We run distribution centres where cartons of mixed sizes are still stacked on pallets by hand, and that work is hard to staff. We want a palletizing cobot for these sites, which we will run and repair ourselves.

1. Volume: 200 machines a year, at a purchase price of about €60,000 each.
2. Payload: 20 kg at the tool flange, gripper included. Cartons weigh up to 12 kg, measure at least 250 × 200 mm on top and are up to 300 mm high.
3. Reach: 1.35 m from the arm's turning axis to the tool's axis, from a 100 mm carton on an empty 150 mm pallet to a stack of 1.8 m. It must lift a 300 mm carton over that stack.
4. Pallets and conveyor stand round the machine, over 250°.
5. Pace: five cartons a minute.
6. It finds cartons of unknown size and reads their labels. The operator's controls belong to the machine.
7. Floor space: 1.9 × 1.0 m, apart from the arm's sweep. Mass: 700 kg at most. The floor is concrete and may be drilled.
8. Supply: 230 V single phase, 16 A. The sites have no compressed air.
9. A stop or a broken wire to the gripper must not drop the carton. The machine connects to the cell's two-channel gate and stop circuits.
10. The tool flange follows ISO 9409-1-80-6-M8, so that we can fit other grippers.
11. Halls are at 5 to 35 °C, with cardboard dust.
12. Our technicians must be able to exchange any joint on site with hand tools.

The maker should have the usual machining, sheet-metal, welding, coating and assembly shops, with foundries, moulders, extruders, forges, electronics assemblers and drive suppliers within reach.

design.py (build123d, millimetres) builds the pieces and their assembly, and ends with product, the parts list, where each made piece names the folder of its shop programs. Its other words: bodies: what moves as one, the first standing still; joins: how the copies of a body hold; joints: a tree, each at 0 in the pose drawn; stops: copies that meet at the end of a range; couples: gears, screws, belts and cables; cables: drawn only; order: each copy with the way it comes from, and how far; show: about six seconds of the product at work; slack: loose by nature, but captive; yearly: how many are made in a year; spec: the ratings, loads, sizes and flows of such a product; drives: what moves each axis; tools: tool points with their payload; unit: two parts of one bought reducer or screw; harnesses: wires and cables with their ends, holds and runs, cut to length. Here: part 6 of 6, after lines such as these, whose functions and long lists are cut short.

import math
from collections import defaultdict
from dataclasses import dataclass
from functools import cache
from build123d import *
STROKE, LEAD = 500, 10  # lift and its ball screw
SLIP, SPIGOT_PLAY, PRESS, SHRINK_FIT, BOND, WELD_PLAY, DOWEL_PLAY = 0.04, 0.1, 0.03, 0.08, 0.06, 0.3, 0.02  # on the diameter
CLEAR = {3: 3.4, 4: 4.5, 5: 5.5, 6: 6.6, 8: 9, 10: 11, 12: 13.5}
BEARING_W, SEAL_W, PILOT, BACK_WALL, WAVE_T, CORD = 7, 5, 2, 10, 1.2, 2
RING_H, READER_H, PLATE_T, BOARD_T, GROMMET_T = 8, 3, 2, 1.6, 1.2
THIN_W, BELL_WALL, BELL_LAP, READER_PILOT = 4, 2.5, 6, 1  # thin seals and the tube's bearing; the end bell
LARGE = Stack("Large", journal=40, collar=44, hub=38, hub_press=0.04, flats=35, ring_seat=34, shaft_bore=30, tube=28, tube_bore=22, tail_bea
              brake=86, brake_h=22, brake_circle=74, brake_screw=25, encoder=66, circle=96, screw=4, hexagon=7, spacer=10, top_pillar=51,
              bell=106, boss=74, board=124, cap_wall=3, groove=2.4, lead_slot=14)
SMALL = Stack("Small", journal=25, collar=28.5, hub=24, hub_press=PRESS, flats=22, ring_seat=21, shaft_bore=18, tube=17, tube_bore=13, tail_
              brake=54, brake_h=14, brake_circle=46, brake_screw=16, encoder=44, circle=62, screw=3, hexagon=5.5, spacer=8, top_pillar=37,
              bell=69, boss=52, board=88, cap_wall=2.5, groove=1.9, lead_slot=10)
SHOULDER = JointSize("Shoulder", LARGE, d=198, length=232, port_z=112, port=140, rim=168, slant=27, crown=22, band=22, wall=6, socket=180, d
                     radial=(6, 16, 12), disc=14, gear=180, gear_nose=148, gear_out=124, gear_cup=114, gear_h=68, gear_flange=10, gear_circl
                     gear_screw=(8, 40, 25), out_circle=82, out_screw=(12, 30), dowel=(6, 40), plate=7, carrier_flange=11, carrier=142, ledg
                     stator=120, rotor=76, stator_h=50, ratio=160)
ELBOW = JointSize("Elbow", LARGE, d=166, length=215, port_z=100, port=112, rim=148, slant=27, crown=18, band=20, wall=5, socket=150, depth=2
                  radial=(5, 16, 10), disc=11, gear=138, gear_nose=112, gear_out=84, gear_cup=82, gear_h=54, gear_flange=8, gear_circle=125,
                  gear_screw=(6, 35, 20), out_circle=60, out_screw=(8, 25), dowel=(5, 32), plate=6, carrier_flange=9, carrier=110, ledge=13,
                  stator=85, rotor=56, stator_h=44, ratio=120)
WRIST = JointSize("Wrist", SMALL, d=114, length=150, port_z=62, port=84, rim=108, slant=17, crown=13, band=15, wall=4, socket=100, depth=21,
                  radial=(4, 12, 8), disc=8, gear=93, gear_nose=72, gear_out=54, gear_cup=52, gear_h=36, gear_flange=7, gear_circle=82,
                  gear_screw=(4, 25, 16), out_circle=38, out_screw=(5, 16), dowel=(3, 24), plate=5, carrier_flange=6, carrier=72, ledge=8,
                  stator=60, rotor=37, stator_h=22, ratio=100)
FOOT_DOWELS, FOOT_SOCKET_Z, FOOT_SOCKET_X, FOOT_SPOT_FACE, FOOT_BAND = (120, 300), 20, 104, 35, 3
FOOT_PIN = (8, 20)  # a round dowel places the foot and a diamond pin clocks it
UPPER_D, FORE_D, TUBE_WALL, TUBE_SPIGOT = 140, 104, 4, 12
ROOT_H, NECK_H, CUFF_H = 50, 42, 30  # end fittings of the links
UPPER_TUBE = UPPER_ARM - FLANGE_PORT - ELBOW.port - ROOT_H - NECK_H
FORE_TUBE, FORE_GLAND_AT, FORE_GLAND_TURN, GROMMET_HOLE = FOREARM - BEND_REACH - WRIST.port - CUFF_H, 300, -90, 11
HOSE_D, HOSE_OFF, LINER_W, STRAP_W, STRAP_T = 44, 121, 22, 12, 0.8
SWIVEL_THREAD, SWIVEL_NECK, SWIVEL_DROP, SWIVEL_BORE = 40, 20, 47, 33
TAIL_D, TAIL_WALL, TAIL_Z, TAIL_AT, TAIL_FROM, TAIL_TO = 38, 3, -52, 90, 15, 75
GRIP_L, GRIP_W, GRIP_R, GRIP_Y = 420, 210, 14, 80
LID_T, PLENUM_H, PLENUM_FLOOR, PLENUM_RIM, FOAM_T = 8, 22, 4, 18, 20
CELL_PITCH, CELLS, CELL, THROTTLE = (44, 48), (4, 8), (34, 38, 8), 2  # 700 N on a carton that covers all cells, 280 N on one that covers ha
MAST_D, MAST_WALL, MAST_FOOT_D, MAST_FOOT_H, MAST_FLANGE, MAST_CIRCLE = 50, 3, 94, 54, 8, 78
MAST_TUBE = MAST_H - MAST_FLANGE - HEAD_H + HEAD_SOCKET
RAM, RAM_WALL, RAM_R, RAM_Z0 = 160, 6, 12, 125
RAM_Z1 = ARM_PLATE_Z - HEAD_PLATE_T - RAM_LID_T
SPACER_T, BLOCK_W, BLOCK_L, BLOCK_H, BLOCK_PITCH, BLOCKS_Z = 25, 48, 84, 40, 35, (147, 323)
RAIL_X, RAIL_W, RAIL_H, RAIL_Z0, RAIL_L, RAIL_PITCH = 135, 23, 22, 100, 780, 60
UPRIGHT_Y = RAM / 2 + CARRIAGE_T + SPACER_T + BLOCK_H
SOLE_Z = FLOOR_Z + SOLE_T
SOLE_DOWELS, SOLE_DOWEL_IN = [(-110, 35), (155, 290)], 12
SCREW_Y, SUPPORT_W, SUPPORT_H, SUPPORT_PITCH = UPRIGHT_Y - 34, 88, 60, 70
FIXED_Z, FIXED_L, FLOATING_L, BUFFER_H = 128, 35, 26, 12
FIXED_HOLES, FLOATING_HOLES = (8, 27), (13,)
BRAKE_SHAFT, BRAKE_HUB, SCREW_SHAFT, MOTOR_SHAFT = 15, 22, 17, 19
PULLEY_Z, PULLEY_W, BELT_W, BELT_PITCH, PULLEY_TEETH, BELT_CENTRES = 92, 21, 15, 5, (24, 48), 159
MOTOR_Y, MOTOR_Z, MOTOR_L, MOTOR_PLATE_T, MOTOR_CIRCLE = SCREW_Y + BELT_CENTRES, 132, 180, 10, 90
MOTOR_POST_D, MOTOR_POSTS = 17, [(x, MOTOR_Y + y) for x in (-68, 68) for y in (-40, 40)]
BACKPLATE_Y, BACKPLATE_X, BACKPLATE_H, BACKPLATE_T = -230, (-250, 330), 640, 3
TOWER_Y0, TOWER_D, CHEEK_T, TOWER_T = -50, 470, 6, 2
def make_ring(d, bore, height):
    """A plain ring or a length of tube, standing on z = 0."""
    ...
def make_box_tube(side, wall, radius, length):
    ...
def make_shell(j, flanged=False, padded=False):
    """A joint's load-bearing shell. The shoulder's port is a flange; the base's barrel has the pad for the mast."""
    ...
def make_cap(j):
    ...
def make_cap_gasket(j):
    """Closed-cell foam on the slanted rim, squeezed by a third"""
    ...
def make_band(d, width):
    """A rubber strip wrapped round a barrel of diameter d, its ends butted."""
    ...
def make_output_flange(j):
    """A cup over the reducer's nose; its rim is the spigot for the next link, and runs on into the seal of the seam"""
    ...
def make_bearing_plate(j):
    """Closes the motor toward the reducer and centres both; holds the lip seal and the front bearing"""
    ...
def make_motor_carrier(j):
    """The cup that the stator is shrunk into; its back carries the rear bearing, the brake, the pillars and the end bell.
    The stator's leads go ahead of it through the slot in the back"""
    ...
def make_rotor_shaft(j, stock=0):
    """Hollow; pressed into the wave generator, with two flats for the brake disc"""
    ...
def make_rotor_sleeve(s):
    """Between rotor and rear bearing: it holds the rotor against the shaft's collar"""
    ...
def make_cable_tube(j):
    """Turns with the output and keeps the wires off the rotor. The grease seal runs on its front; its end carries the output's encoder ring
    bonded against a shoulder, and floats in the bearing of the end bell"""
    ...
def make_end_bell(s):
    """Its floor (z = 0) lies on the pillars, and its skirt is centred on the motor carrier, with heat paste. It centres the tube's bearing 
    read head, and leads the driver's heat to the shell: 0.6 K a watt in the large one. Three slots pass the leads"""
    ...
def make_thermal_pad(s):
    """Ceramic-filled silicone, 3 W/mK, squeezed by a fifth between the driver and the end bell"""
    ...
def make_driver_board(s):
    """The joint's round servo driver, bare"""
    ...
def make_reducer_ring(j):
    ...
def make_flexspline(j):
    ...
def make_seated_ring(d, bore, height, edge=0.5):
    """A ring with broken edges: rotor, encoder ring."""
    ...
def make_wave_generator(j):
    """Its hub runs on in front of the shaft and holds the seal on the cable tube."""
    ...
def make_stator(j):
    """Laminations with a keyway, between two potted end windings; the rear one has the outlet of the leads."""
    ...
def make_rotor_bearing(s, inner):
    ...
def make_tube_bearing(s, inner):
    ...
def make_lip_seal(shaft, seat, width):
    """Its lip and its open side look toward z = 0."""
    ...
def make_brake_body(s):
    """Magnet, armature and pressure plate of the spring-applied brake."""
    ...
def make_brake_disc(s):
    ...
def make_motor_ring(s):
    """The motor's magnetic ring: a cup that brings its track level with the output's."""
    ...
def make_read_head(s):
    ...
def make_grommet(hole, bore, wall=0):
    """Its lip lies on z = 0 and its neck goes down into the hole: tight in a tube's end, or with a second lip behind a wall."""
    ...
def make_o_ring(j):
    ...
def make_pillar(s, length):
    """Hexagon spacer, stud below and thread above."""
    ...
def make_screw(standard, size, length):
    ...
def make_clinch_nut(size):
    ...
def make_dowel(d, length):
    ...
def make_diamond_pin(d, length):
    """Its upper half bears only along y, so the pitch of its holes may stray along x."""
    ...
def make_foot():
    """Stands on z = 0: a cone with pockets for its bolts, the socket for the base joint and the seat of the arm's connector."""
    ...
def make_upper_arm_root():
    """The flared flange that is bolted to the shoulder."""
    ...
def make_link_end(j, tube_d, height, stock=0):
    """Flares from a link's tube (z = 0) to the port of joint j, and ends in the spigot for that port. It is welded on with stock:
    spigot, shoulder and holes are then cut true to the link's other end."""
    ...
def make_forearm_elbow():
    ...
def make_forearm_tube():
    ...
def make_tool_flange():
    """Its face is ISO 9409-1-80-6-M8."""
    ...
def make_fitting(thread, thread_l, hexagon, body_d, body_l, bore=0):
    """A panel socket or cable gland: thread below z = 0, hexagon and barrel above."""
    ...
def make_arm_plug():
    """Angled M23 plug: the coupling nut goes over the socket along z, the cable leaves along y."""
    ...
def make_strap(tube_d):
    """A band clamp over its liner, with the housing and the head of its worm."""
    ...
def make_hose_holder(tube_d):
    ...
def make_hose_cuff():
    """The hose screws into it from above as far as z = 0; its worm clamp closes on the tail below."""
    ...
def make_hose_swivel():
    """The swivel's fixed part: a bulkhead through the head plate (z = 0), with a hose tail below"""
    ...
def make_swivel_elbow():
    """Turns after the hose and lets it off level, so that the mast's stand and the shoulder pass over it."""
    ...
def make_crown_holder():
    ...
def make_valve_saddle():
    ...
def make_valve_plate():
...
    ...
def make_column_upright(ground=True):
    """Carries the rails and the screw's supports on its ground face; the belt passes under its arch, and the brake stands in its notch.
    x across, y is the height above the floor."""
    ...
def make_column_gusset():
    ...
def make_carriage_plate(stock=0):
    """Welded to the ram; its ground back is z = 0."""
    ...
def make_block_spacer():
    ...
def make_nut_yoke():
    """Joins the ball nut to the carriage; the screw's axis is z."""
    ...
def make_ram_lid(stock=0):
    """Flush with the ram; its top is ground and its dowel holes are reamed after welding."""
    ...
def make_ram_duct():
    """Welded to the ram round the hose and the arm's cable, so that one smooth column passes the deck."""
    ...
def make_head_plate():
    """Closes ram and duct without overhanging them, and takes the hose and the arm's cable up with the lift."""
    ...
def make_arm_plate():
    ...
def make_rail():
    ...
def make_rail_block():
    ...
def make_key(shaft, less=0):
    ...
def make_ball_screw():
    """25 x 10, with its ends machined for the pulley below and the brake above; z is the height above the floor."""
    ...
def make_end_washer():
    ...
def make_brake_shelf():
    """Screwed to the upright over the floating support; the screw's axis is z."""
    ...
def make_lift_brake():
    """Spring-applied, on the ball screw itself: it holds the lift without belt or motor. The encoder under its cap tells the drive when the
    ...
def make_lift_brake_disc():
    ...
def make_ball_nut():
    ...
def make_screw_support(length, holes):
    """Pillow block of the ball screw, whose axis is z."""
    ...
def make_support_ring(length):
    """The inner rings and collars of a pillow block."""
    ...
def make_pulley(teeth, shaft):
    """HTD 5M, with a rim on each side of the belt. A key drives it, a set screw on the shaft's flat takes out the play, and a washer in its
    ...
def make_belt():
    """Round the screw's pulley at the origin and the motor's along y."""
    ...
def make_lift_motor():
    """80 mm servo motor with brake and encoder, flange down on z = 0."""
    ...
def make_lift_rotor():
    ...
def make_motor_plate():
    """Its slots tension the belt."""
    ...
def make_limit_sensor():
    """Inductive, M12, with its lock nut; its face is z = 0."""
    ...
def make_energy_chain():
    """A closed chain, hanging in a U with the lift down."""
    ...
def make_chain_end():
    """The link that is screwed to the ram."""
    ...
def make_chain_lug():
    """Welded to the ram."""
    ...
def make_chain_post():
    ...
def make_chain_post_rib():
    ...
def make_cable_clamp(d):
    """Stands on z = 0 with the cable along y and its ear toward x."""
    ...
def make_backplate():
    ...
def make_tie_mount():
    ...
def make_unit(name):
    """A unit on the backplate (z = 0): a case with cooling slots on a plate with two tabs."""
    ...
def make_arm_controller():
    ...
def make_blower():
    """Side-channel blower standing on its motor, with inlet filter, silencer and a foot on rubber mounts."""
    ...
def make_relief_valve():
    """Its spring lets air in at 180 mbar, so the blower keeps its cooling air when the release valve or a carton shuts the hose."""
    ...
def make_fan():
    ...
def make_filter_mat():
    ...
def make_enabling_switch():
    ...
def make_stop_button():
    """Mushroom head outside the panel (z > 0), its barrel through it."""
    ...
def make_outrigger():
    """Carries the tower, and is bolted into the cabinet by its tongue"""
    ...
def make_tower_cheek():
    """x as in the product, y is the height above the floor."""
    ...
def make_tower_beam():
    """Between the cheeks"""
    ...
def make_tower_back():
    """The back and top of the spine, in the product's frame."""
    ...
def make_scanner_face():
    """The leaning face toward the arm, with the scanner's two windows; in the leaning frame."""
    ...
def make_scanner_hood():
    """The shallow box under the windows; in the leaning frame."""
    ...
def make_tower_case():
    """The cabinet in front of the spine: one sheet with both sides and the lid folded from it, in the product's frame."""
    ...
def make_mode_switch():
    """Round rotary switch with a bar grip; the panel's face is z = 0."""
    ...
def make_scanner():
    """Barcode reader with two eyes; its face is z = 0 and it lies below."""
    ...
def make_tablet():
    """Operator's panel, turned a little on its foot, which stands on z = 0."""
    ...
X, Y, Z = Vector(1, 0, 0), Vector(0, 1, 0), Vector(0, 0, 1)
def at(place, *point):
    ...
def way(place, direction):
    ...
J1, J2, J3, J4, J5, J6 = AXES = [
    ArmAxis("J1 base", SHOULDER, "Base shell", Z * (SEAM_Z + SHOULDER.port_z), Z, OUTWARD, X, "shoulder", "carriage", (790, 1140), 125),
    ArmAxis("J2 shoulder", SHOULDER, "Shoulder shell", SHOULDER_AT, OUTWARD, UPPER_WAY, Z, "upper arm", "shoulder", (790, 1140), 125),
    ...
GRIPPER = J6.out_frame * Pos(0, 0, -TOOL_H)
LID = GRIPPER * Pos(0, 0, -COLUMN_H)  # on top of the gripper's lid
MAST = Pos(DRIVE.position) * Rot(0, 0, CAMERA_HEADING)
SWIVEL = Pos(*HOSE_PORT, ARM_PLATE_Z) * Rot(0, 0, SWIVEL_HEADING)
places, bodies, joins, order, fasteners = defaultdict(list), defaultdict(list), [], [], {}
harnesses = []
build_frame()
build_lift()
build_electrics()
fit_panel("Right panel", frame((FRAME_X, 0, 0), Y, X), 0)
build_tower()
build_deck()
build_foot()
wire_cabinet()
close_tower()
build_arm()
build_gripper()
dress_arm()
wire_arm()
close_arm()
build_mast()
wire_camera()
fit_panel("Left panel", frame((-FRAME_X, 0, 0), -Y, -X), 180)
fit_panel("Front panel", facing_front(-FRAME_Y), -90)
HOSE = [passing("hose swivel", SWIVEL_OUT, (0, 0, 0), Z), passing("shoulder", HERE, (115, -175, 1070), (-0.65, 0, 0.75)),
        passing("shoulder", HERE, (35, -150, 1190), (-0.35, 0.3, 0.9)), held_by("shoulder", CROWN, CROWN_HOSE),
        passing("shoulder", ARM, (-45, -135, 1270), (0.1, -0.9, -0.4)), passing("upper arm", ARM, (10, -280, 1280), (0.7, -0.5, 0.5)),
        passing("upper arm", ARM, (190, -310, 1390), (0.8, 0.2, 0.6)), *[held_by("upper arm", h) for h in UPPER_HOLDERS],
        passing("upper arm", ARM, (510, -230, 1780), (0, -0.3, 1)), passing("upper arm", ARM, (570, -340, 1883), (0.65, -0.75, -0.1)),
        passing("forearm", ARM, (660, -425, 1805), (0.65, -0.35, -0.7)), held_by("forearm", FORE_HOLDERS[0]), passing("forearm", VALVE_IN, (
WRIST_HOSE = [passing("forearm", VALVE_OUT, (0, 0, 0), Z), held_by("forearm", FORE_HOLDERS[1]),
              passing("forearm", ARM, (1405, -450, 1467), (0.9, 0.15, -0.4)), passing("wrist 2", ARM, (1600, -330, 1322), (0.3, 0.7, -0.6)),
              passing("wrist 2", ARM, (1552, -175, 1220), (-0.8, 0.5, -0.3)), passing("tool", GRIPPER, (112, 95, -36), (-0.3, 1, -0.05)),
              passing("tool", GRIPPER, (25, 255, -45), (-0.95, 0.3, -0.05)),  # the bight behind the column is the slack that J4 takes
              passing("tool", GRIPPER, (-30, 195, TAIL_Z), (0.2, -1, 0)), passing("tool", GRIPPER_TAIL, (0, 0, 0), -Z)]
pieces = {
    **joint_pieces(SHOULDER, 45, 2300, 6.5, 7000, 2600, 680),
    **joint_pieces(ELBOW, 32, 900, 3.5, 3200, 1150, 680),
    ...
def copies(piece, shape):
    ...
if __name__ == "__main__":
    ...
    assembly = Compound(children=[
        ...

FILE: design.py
        *copies("Cable gland", make_fitting(16, 8, 19, 21, 22, 10)),  # Cable gland
        *copies("Gate gland", make_fitting(16, 8, 19, 21, 22, 7.5)),  # Gate gland
        *copies("Small gland", make_fitting(12, 8, 15, 16.5, 20, 6)),  # Small gland
        *copies("Column sole", make_column_sole()),  # Column sole
        *copies("Column upright", make_column_upright()),  # Column upright
        *copies("Column gusset", make_column_gusset()),  # Column gusset
        *copies("Column dowel", make_dowel(10, 2 * SOLE_DOWEL_IN)),  # Column dowel
        *copies("Diamond pin", make_diamond_pin(10, 2 * SOLE_DOWEL_IN)),  # Diamond pin
        *copies("Dowel 3x16", make_diamond_pin(3, 16)),  # Dowel 3x16
        *copies("Dowel 3x24", make_dowel(3, 24)),  # Dowel 3x24
        *copies("Dowel 4x10", make_dowel(4, 10)),  # Dowel 4x10
        *copies("Dowel 5x22", make_diamond_pin(5, 22)),  # Dowel 5x22
        *copies("Dowel 5x32", make_dowel(5, 32)),  # Dowel 5x32
        *copies("Dowel 6x16", make_dowel(6, 16)),  # Dowel 6x16
        *copies("Dowel 6x28", make_diamond_pin(6, 28)),  # Dowel 6x28
        *copies("Dowel 6x40", make_dowel(6, 40)),  # Dowel 6x40
        *copies("Dowel 8x20", make_dowel(8, 20)),  # Dowel 8x20
        *copies("Foot diamond pin", make_diamond_pin(*FOOT_PIN)),  # Foot diamond pin
        *copies("Dowel 10x50", make_dowel(10, 50)),  # Dowel 10x50
        *copies("Ram", make_box_tube(RAM, RAM_WALL, RAM_R, RAM_Z1 - RAM_Z0)),  # Ram
        *copies("Ram lid", make_ram_lid()),  # Ram lid
        *copies("Ram duct", make_ram_duct()),  # Ram duct
        *copies("Carriage plate", make_carriage_plate()),  # Carriage plate
        *copies("Chain lug", make_chain_lug()),  # Chain lug
        *copies("Chain post", make_chain_post()),  # Chain post
        *copies("Chain post rib", make_chain_post_rib()),  # Chain post rib
        *copies("Thick washer", make_ring(17, 6.4, 3)),  # Thick washer
        *copies("Clinch nut M4", make_clinch_nut(4)),  # Clinch nut M4
        *copies("Clinch nut M5", make_clinch_nut(5)),  # Clinch nut M5
        *copies("Block spacer", make_block_spacer()),  # Block spacer
        *copies("Nut yoke", make_nut_yoke()),  # Nut yoke
        *copies("Brake shelf", make_brake_shelf()),  # Brake shelf
        *copies("Motor plate", make_motor_plate()),  # Motor plate
        *copies("Motor post", make_ring(MOTOR_POST_D, CLEAR[8], MOTOR_Z - MOTOR_PLATE_T - SOLE_Z)),  # Motor post
        *copies("Head plate", make_head_plate()),  # Head plate
        *copies("Arm plate", make_arm_plate()),  # Arm plate
        *copies("Rail", make_rail()),  # Rail
        *copies("Rail block", make_rail_block()),  # Rail block
        *copies("Ball screw", make_ball_screw()),  # Ball screw
        *copies("Ball nut", make_ball_nut()),  # Ball nut
        *copies("Bearing nut", make_nut(20, 30, 10)),  # Bearing nut
        *copies("Buffer", make_ring(39, 29, BUFFER_H)),  # Buffer
        *copies("Fixed support", make_screw_support(FIXED_L, FIXED_HOLES)),  # Fixed support
        *copies("Fixed support ring", make_support_ring(FIXED_L)),  # Fixed support ring
        *copies("Floating support", make_screw_support(FLOATING_L, FLOATING_HOLES)),  # Floating support
        *copies("Floating support ring", make_support_ring(FLOATING_L)),  # Floating support ring
        *copies("Motor pulley", make_pulley(PULLEY_TEETH[0], MOTOR_SHAFT)),  # Motor pulley
        *copies("Screw pulley", make_pulley(PULLEY_TEETH[1], SCREW_SHAFT)),  # Screw pulley
        *copies("Key 5x5", make_key(SCREW_SHAFT)),  # Key 5x5
        *copies("Key 6x6", make_key(MOTOR_SHAFT)),  # Key 6x6
        *copies("End washer", make_end_washer()),  # End washer
        *copies("Lift brake", make_lift_brake()),  # Lift brake
        *copies("Lift brake disc", make_lift_brake_disc()),  # Lift brake disc
        *copies("Belt", make_belt()),  # Belt
        *copies("Lift motor", make_lift_motor()),  # Lift motor
        *copies("Lift rotor", make_lift_rotor()),  # Lift rotor
        *copies("Limit sensor", make_limit_sensor()),  # Limit sensor
        *copies("Energy chain", make_energy_chain()),  # Energy chain
        *copies("Energy chain end", make_chain_end()),  # Energy chain end
        *copies("Cable clamp", make_cable_clamp(10)),  # Cable clamp
        *copies("Loom clamp", make_cable_clamp(8)),  # Loom clamp
        *copies("Earth screw", make_screw("ISO4762", 5, 10)),  # Earth screw
        *copies("Toothed lock washer", make_ring(12, 5.3, 1)),  # Toothed lock washer
        *copies("Tie mount", make_tie_mount()),  # Tie mount
        *copies("Hose swivel", make_hose_swivel()),  # Hose swivel
        *copies("Swivel elbow", make_swivel_elbow()),  # Swivel elbow
        *copies("Swivel nut", make_nut(SWIVEL_THREAD, 46, 5)),  # Swivel nut
        *copies("Loom grommet", make_grommet(HOSE_D + 8, HOSE_D + 2, BACKPLATE_T)),  # Loom grommet
        *copies("Backplate", make_backplate()),  # Backplate
        *copies("Breaker unit", make_unit("Breaker unit")),  # Breaker unit
        *copies("Power supply", make_unit("Power supply")),  # Power supply
        *copies("Lift drive", make_unit("Lift drive")),  # Lift drive
        *copies("Safety controller", make_unit("Safety controller")),  # Safety controller
        *copies("Vision computer", make_unit("Vision computer")),  # Vision computer
        *copies("Braking resistor", make_unit("Braking resistor")),  # Braking resistor
        *copies("Arm controller", make_arm_controller()),  # Arm controller
        *copies("Blower", make_blower()),  # Blower
        *copies("Relief valve", make_relief_valve()),  # Relief valve
        *copies("Fan", make_fan()),  # Fan
        *copies("Filter mat", make_filter_mat()),  # Filter mat
        *copies("Stop button", make_stop_button()),  # Stop button
        *copies("Operator stop button", make_stop_button()),  # Operator stop button
        *copies("Enabling switch", make_enabling_switch()),  # Enabling switch
        *copies("Panel nut", make_nut(22, 27, 6)),  # Panel nut
        *copies("Outrigger", make_outrigger()),  # Outrigger
        *copies("Tower cheek", make_tower_cheek()),  # Tower cheek
        *copies("Tower beam", make_tower_beam()),  # Tower beam
        *copies("Tower back", make_tower_back()),  # Tower back
        *copies("Tower case", make_tower_case()),  # Tower case
        *copies("Scanner face", make_scanner_face()),  # Scanner face
        *copies("Scanner hood", make_scanner_hood()),  # Scanner hood
        *copies("Barcode scanner", make_scanner()),  # Barcode scanner
        *copies("Tablet", make_tablet()),  # Tablet
        *copies("Mode switch", make_mode_switch()),  # Mode switch
        *copies("Foot", make_foot()),  # Foot
        *copies("Foot band", make_band(SHOULDER.port_d, FOOT_BAND)),  # Foot band
        *copies("Arm socket", make_fitting(20, 22, 23, 23, 30)),  # Arm socket
        *copies("Arm plug", make_arm_plug()),  # Arm plug
        *copies("Base shell", make_shell(SHOULDER, padded=True)),  # Base shell
        *copies("Shoulder shell", make_shell(SHOULDER, flanged=True)),  # Shoulder shell
        *copies("Elbow shell", make_shell(ELBOW)),  # Elbow shell
        *copies("Wrist shell", make_shell(WRIST)),  # Wrist shell
        *copies("Upper arm root", make_upper_arm_root()),  # Upper arm root
        *copies("Upper arm tube", make_ring(UPPER_D, UPPER_D - 2 * TUBE_WALL, UPPER_TUBE)),  # Upper arm tube
        *copies("Upper arm neck", make_link_end(ELBOW, UPPER_D, NECK_H)),  # Upper arm neck
        *copies("Forearm elbow", make_forearm_elbow()),  # Forearm elbow
        *copies("Forearm tube", make_forearm_tube()),  # Forearm tube
        *copies("Forearm cuff", make_link_end(WRIST, FORE_D, CUFF_H)),  # Forearm cuff
        *copies("Forearm grommet", make_grommet(GROMMET_HOLE, 6, TUBE_WALL)),  # Forearm grommet
        *copies("Tower grommet", make_grommet(GROMMET_HOLE, 7, TOWER_T)),  # Tower grommet
        *copies("Mast grommet", make_grommet(GROMMET_HOLE, 7)),  # Mast grommet
        *copies("Tool flange", make_tool_flange()),  # Tool flange
        *copies("Tool band", make_band(WRIST.port_d, WRIST.band)),  # Tool band
        *copies("Tool socket", make_fitting(8, 20, 10, 8, 10)),  # Tool socket
        *copies("Shoulder cap", make_cap(SHOULDER)),  # Shoulder cap
        *copies("Elbow cap", make_cap(ELBOW)),  # Elbow cap
        *copies("Wrist cap", make_cap(WRIST)),  # Wrist cap
        *copies("Shoulder cap gasket", make_cap_gasket(SHOULDER)),  # Shoulder cap gasket
        *copies("Elbow cap gasket", make_cap_gasket(ELBOW)),  # Elbow cap gasket
        *copies("Wrist cap gasket", make_cap_gasket(WRIST)),  # Wrist cap gasket
        *copies("Shoulder band", make_band(SHOULDER.port_d, SHOULDER.band)),  # Shoulder band
        *copies("Elbow band", make_band(ELBOW.port_d, ELBOW.band)),  # Elbow band
        *copies("Wrist band", make_band(WRIST.port_d, WRIST.band)),  # Wrist band
        *copies("Shoulder output flange", make_output_flange(SHOULDER)),  # Shoulder output flange
        *copies("Elbow output flange", make_output_flange(ELBOW)),  # Elbow output flange
        *copies("Wrist output flange", make_output_flange(WRIST)),  # Wrist output flange
        *copies("Shoulder bearing plate", make_bearing_plate(SHOULDER)),  # Shoulder bearing plate
        *copies("Elbow bearing plate", make_bearing_plate(ELBOW)),  # Elbow bearing plate
        *copies("Wrist bearing plate", make_bearing_plate(WRIST)),  # Wrist bearing plate
        *copies("Shoulder motor carrier", make_motor_carrier(SHOULDER)),  # Shoulder motor carrier
        *copies("Elbow motor carrier", make_motor_carrier(ELBOW)),  # Elbow motor carrier
        *copies("Wrist motor carrier", make_motor_carrier(WRIST)),  # Wrist motor carrier
        *copies("Shoulder rotor shaft", make_rotor_shaft(SHOULDER)),  # Shoulder rotor shaft
        *copies("Elbow rotor shaft", make_rotor_shaft(ELBOW)),  # Elbow rotor shaft
        *copies("Wrist rotor shaft", make_rotor_shaft(WRIST)),  # Wrist rotor shaft
        *copies("Shoulder cable tube", make_cable_tube(SHOULDER)),  # Shoulder cable tube
        *copies("Elbow cable tube", make_cable_tube(ELBOW)),  # Elbow cable tube
        *copies("Wrist cable tube", make_cable_tube(WRIST)),  # Wrist cable tube
        *copies("Shoulder reducer ring", make_reducer_ring(SHOULDER)),  # Shoulder reducer ring
        *copies("Elbow reducer ring", make_reducer_ring(ELBOW)),  # Elbow reducer ring
        *copies("Wrist reducer ring", make_reducer_ring(WRIST)),  # Wrist reducer ring
        *copies("Shoulder flexspline", make_flexspline(SHOULDER)),  # Shoulder flexspline
        *copies("Elbow flexspline", make_flexspline(ELBOW)),  # Elbow flexspline
        *copies("Wrist flexspline", make_flexspline(WRIST)),  # Wrist flexspline
        *copies("Shoulder wave generator", make_wave_generator(SHOULDER)),  # Shoulder wave generator
        *copies("Elbow wave generator", make_wave_generator(ELBOW)),  # Elbow wave generator
        *copies("Wrist wave generator", make_wave_generator(WRIST)),  # Wrist wave generator
        *copies("Shoulder stator", make_stator(SHOULDER)),  # Shoulder stator
        *copies("Elbow stator", make_stator(ELBOW)),  # Elbow stator
        *copies("Wrist stator", make_stator(WRIST)),  # Wrist stator
        *copies("Shoulder rotor", make_seated_ring(SHOULDER.rotor, SHOULDER.stack.journal + BOND, SHOULDER.stator_h - 6)),  # Shoulder rotor
        *copies("Elbow rotor", make_seated_ring(ELBOW.rotor, ELBOW.stack.journal + BOND, ELBOW.stator_h - 6)),  # Elbow rotor
        *copies("Wrist rotor", make_seated_ring(WRIST.rotor, WRIST.stack.journal + BOND, WRIST.stator_h - 6)),  # Wrist rotor
        *copies("Shoulder O-ring", make_o_ring(SHOULDER)),  # Shoulder O-ring
        *copies("Elbow O-ring", make_o_ring(ELBOW)),  # Elbow O-ring
        *copies("Wrist O-ring", make_o_ring(WRIST)),  # Wrist O-ring
        *copies("Shoulder seam seal", make_lip_seal(SHOULDER.socket, SHOULDER.seam_seat, THIN_W)),  # Shoulder seam seal
        *copies("Elbow seam seal", make_lip_seal(ELBOW.socket, ELBOW.seam_seat, THIN_W)),  # Elbow seam seal
        *copies("Wrist seam seal", make_lip_seal(WRIST.socket, WRIST.seam_seat, THIN_W)),  # Wrist seam seal
        *copies("Large rotor sleeve", make_rotor_sleeve(LARGE)),  # Large rotor sleeve
        *copies("Small rotor sleeve", make_rotor_sleeve(SMALL)),  # Small rotor sleeve
        *copies("Large end bell", make_end_bell(LARGE)),  # Large end bell
        *copies("Large thermal pad", make_thermal_pad(LARGE)),  # Large thermal pad
        *copies("Small end bell", make_end_bell(SMALL)),  # Small end bell
        *copies("Small thermal pad", make_thermal_pad(SMALL)),  # Small thermal pad
        *copies("Large driver board", make_driver_board(LARGE)),  # Large driver board
        *copies("Small driver board", make_driver_board(SMALL)),  # Small driver board
        *copies("Large bearing inner ring", make_rotor_bearing(LARGE, inner=True)),  # Large bearing inner ring
        *copies("Large tube bearing inner ring", make_tube_bearing(LARGE, inner=True)),  # Large tube bearing inner ring
        *copies("Small bearing inner ring", make_rotor_bearing(SMALL, inner=True)),  # Small bearing inner ring
        *copies("Small tube bearing inner ring", make_tube_bearing(SMALL, inner=True)),  # Small tube bearing inner ring
        *copies("Large bearing outer ring", make_rotor_bearing(LARGE, inner=False)),  # Large bearing outer ring
        *copies("Large tube bearing outer ring", make_tube_bearing(LARGE, inner=False)),  # Large tube bearing outer ring
        *copies("Small bearing outer ring", make_rotor_bearing(SMALL, inner=False)),  # Small bearing outer ring
        *copies("Small tube bearing outer ring", make_tube_bearing(SMALL, inner=False)),  # Small tube bearing outer ring
        *copies("Large wave spring", make_ring(LARGE.bearing - 0.2, LARGE.bearing - 5, WAVE_T)),  # Large wave spring
        *copies("Small wave spring", make_ring(SMALL.bearing - 0.2, SMALL.bearing - 5, WAVE_T)),  # Small wave spring
        *copies("Large lip seal", make_lip_seal(LARGE.journal, LARGE.bearing, SEAL_W)),  # Large lip seal
        *copies("Large tube seal", make_lip_seal(LARGE.tube, LARGE.hub, THIN_W)),  # Large tube seal
        *copies("Small lip seal", make_lip_seal(SMALL.journal, SMALL.bearing, SEAL_W)),  # Small lip seal
        *copies("Small tube seal", make_lip_seal(SMALL.tube, SMALL.hub, THIN_W)),  # Small tube seal
        *copies("Shoulder brake", make_brake_body(SHOULDER.stack)),  # Shoulder brake
        *copies("Elbow brake", make_brake_body(ELBOW.stack)),  # Elbow brake
        *copies("Wrist brake", make_brake_body(WRIST.stack)),  # Wrist brake
        *copies("Shoulder brake disc", make_brake_disc(SHOULDER.stack)),  # Shoulder brake disc
        *copies("Elbow brake disc", make_brake_disc(ELBOW.stack)),  # Elbow brake disc
        *copies("Wrist brake disc", make_brake_disc(WRIST.stack)),  # Wrist brake disc
        *copies("Large motor encoder ring", make_motor_ring(LARGE)),  # Large motor encoder ring
        *copies("Small motor encoder ring", make_motor_ring(SMALL)),  # Small motor encoder ring
        *copies("Large output encoder ring", make_seated_ring(LARGE.tube + 11, LARGE.tail_bearing[0], 3, 0.3)),  # Large output encoder ring
        *copies("Small output encoder ring", make_seated_ring(SMALL.tube + 11, SMALL.tail_bearing[0], 3, 0.3)),  # Small output encoder ring
        *copies("Large encoder head", make_read_head(LARGE)),  # Large encoder head
        *copies("Small encoder head", make_read_head(SMALL)),  # Small encoder head
        *copies("Large grommet", make_grommet(LARGE.tube_bore, LARGE.tube_bore - 2 * GROMMET_T)),  # Large grommet
        *copies("Small grommet", make_grommet(SMALL.tube_bore, SMALL.tube_bore - 2 * GROMMET_T)),  # Small grommet
        *copies("Large low pillar", make_pillar(LARGE, LARGE.low_pillar)),  # Large low pillar
        *copies("Small low pillar", make_pillar(SMALL, SMALL.low_pillar)),  # Small low pillar
        *copies("Large board pillar", make_pillar(LARGE, LARGE.spacer)),  # Large board pillar
        *copies("Small board pillar", make_pillar(SMALL, SMALL.spacer)),  # Small board pillar
        *copies("Large cap pillar", make_pillar(LARGE, LARGE.top_pillar)),  # Large cap pillar
        *copies("Small cap pillar", make_pillar(SMALL, SMALL.top_pillar)),  # Small cap pillar
        *copies("Stand root", make_stand_root()),  # Stand root
        *copies("Crown bracket", make_crown_bracket()),  # Crown bracket
        *copies("Stand side", make_stand_side()),  # Stand side
        *copies("Stand end", make_stand_end()),  # Stand end
        *copies("Stand lid", make_stand_lid()),  # Stand lid
        *copies("Camera drive", make_camera_drive()),  # Camera drive
        *copies("Camera drive output", make_camera_drive_output()),  # Camera drive output
        *copies("Mast foot", make_mast_foot()),  # Mast foot
        *copies("Mast tube", make_ring(MAST_D, MAST_D - 2 * MAST_WALL, MAST_TUBE)),  # Mast tube
        *copies("Mast head", make_mast_head()),  # Mast head
        *copies("Camera cradle", make_camera_cradle()),  # Camera cradle
        *copies("Camera", make_camera()),  # Camera
        *copies("Camera converter", make_camera_converter()),  # Camera converter
        *copies("Gripper adapter", make_column_flange(0)),  # Gripper adapter
        *copies("Gripper column", make_gripper_column()),  # Gripper column
        *copies("Column foot", make_column_flange(TAIL_D)),  # Column foot
        *copies("Hose tail", make_ring(TAIL_D, TAIL_D - 2 * TAIL_WALL, TAIL_TO - TAIL_FROM)),  # Hose tail
        *copies("Gripper lid", make_gripper_lid()),  # Gripper lid
        *copies("Gripper seal", make_gripper_seal()),  # Gripper seal
        *copies("Hose cuff", make_hose_cuff()),  # Hose cuff
        *copies("Suction plate", make_suction_plate()),  # Suction plate
        *copies("Foam pad", make_foam_pad()),  # Foam pad
        *copies("Gripper guard", make_gripper_guard()),  # Gripper guard
        *copies("Module bracket", make_module_bracket()),  # Module bracket
        *copies("Gripper module", make_gripper_module()),  # Gripper module
        *copies("Vent valve", make_vent_valve(38, 122)),  # Vent valve
        *copies("High vent valve", make_vent_valve(88, 76)),  # High vent valve
        *copies("Vacuum switch", make_vacuum_switch()),  # Vacuum switch
        *copies("Upper arm liner", make_band(UPPER_D, LINER_W)),  # Upper arm liner
        *copies("Forearm liner", make_band(FORE_D, LINER_W)),  # Forearm liner
        *copies("Upper arm strap", make_strap(UPPER_D)),  # Upper arm strap
        *copies("Forearm strap", make_strap(FORE_D)),  # Forearm strap
        *copies("Upper arm hose holder", make_hose_holder(UPPER_D)),  # Upper arm hose holder
        *copies("Forearm hose holder", make_hose_holder(FORE_D)),  # Forearm hose holder
        *copies("Crown hose holder", make_crown_holder()),  # Crown hose holder
        *copies("Valve saddle", make_valve_saddle()),  # Valve saddle
        *copies("Valve plate", make_valve_plate()),  # Valve plate
        *copies("Release valve", make_release_valve()),  # Release valve
        *copies("Valve actuator", make_valve_actuator()),  # Valve actuator
        *copies("Valve node", make_valve_node()),  # Valve node
        *copies("Button screw M3x8", make_screw("ISO7380", 3, 8)),  # Button screw M3x8
        *copies("Button screw M4x10", make_screw("ISO7380", 4, 10)),  # Button screw M4x10
        *copies("Button screw M4x16", make_screw("ISO7380", 4, 16)),  # Button screw M4x16
        *copies("Button screw M5x10", make_screw("ISO7380", 5, 10)),  # Button screw M5x10
        *copies("Button screw M5x12", make_screw("ISO7380", 5, 12)),  # Button screw M5x12
        *copies("Button screw M6x12", make_screw("ISO7380", 6, 12)),  # Button screw M6x12
        *copies("Button screw M6x16", make_screw("ISO7380", 6, 16)),  # Button screw M6x16
        *copies("Button screw M8x20", make_screw("ISO7380", 8, 20)),  # Button screw M8x20
        *copies("Cap screw M3x16", make_screw("ISO4762", 3, 16)),  # Cap screw M3x16
        *copies("Cap screw M4x8", make_screw("ISO4762", 4, 8)),  # Cap screw M4x8
        *copies("Cap screw M4x10", make_screw("ISO4762", 4, 10)),  # Cap screw M4x10
        *copies("Cap screw M4x12", make_screw("ISO4762", 4, 12)),  # Cap screw M4x12
        *copies("Cap screw M4x16", make_screw("ISO4762", 4, 16)),  # Cap screw M4x16
        *copies("Cap screw M4x25", make_screw("ISO4762", 4, 25)),  # Cap screw M4x25
        *copies("Cap screw M4x50", make_screw("ISO4762", 4, 50)),  # Cap screw M4x50
        *copies("Cap screw M5x10", make_screw("ISO4762", 5, 10)),  # Cap screw M5x10
        *copies("Cap screw M5x14", make_screw("ISO4762", 5, 14)),  # Cap screw M5x14
        *copies("Cap screw M5x16", make_screw("ISO4762", 5, 16)),  # Cap screw M5x16
        *copies("Cap screw M5x20", make_screw("ISO4762", 5, 20)),  # Cap screw M5x20
        *copies("Cap screw M6x16", make_screw("ISO4762", 6, 16)),  # Cap screw M6x16
        *copies("Cap screw M6x20", make_screw("ISO4762", 6, 20)),  # Cap screw M6x20
        *copies("Cap screw M6x25", make_screw("ISO4762", 6, 25)),  # Cap screw M6x25
        *copies("Cap screw M6x35", make_screw("ISO4762", 6, 35)),  # Cap screw M6x35
        *copies("Cap screw M6x55", make_screw("ISO4762", 6, 55)),  # Cap screw M6x55
        *copies("Cap screw M8x16", make_screw("ISO4762", 8, 16)),  # Cap screw M8x16
        *copies("Cap screw M8x20", make_screw("ISO4762", 8, 20)),  # Cap screw M8x20

        *copies("Cap screw M8x25", make_screw("ISO4762", 8, 25)),  # Cap screw M8x25
        *copies("Cap screw M8x35", make_screw("ISO4762", 8, 35)),  # Cap screw M8x35
        *copies("Cap screw M8x40", make_screw("ISO4762", 8, 40)),  # Cap screw M8x40
        *copies("Cap screw M8x60", make_screw("ISO4762", 8, 60)),  # Cap screw M8x60
        *copies("Cap screw M8x65", make_screw("ISO4762", 8, 65)),  # Cap screw M8x65
        *copies("Cap screw M10x35", make_screw("ISO4762", 10, 35)),  # Cap screw M10x35
        *copies("Cap screw M12x30", make_screw("ISO4762", 12, 30)),  # Cap screw M12x30
        *copies("Cap screw M12x40", make_screw("ISO4762", 12, 40)),  # Cap screw M12x40
        *copies("Countersunk screw M3x8", make_screw("ISO10642", 3, 8)),  # Countersunk screw M3x8
        *copies("Countersunk screw M4x12", make_screw("ISO10642", 4, 12)),  # Countersunk screw M4x12
        *copies("Countersunk screw M5x16", make_screw("ISO10642", 5, 16)),  # Countersunk screw M5x16
        *copies("Countersunk screw M6x16", make_screw("ISO10642", 6, 16)),  # Countersunk screw M6x16
        *copies("Set screw M4x6", make_screw("ISO4026", 4, 6)),  # Set screw M4x6
        *copies("Set screw M6x8", make_screw("ISO4026", 6, 8)),  # Set screw M6x8
    ])


def hinge(name, on, moves, place, turn=None):
    return {"name": name, "type": "hinge", "on": on, "moves": moves, "at": at(place, 0, 0, 0), "axis": way(place, Z), **({"range": [-turn, turn]} if turn else {})}


LINKS = ["carriage", "shoulder", "upper arm", "forearm", "wrist 1", "wrist 2", "tool"]


def pose(lift, base, shoulder, elbow, tool, camera, tilt=0, seconds=1.2):
    return {"move": {"lift": lift, J1.name: base, J2.name: shoulder, J3.name: elbow, J4.name: elbow - shoulder, J5.name: tilt, J6.name: tool, "camera": camera,
                     "hose swivel": base}, "seconds": seconds}


product = {
    "name": "Mixed-case palletizing cobot",
    "yearly": 200,
    "pieces": pieces,
    "bodies": dict(bodies),
    "joins": joins,
    "joints": [{"name": "lift", "type": "slide", "on": "base", "moves": "carriage", "at": [RAIL_X, UPRIGHT_Y - RAIL_H / 2, BLOCKS_Z[0]], "axis": [0, 0, 1], "range": [0, STROKE]},
               hinge("ball screw", "base", "ball screw", Pos(0, SCREW_Y, FIXED_Z)),
               hinge("lift rotor", "base", "lift rotor", Pos(0, MOTOR_Y, MOTOR_Z)),
               *[hinge(axis.name, on, moves, axis.frame, 360) for axis, on, moves in zip(AXES, LINKS, LINKS[1:])],
               *[hinge(axis.rotor, axis.housing, axis.rotor, axis.frame * Pos(0, 0, axis.size.front_z)) for axis in AXES],
               hinge("camera", "shoulder", "mast", MAST, 170),
               {**hinge("hose swivel", "carriage", "hose swivel", SWIVEL), "slack": True}],
    "stops": [{"joint": "lift", "at": 0, "between": ["Ball nut-1", "Buffer-1"]}, {"joint": "lift", "at": STROKE, "between": ["Ball nut-1", "Buffer-2"]}],
    "couples": [{"follows": "ball screw", "drive": "lift", "ratio": -360 / LEAD, "between": ["Ball screw-1", "Ball nut-1"], "unit": True},
                {"follows": "lift rotor", "drive": "ball screw", "between": ["Motor pulley-1", "Screw pulley-1"], "belt": "Belt-1"},
                *[{"follows": axis.rotor, "drive": axis.name, "ratio": axis.size.ratio * (1 if axis.housing == moves else -1),
                   "between": [axis.parts["wave"], axis.parts["cup"]], "unit": True} for axis, moves in zip(AXES, LINKS[1:])]],
    "drives": [{"joint": "lift", "by": ["Lift motor-1", "Lift rotor-1"], "rated": 3400, "peak": 7000, "speed": 200, "brake": True},  # 3.2 N m x 2 on a lead of 10
               *[{"joint": axis.name, "by": [axis.parts["stator"], axis.parts["rotor"]], "rated": axis.torque[0], "peak": axis.torque[1], "speed": axis.speed, "brake": True} for axis in AXES],
               {"joint": "camera", "by": ["Camera drive-1", "Camera drive output-1"], "rated": 24, "peak": 50, "speed": 90, "brake": True}],
    "tools": [{"on": "Tool flange-1", "at": at(GRIPPER, 0, 0, 0), "payload_kg": 20}],
    "cables": [{"d": HOSE_D, "finish": "black rubber", "through": hose} for hose in (HOSE, WRIST_HOSE)],
    "harnesses": harnesses,
    "order": order,
    "show": [pose(200, 0, 22, 30, 0, 40, seconds=1.5), pose(40, 95, 14, 28, -95, -50, seconds=1.5), pose(300, 80, 32, 48, -110, 20, 12, seconds=2),
             pose(300, 35, 26, 44, -125, 80), pose(60, 35, 16, 36, -125, 120, seconds=2), pose(0, 0, 0, 0, 0, 0, seconds=2)],
    "spec": {"grams": 550000,
             "volts": 230, "watts": 2800,
             "flows": [{"of": "air", "bar": 0.2, "in": at(LID, CELL_PITCH[0] / 2, GRIP_Y + CELL_PITCH[1] / 2, 1 - LID_T - PLENUM_H), "out": at(GRIPPER, 0, TAIL_TO - 3, TAIL_Z), "bore": 1.5}]},
}
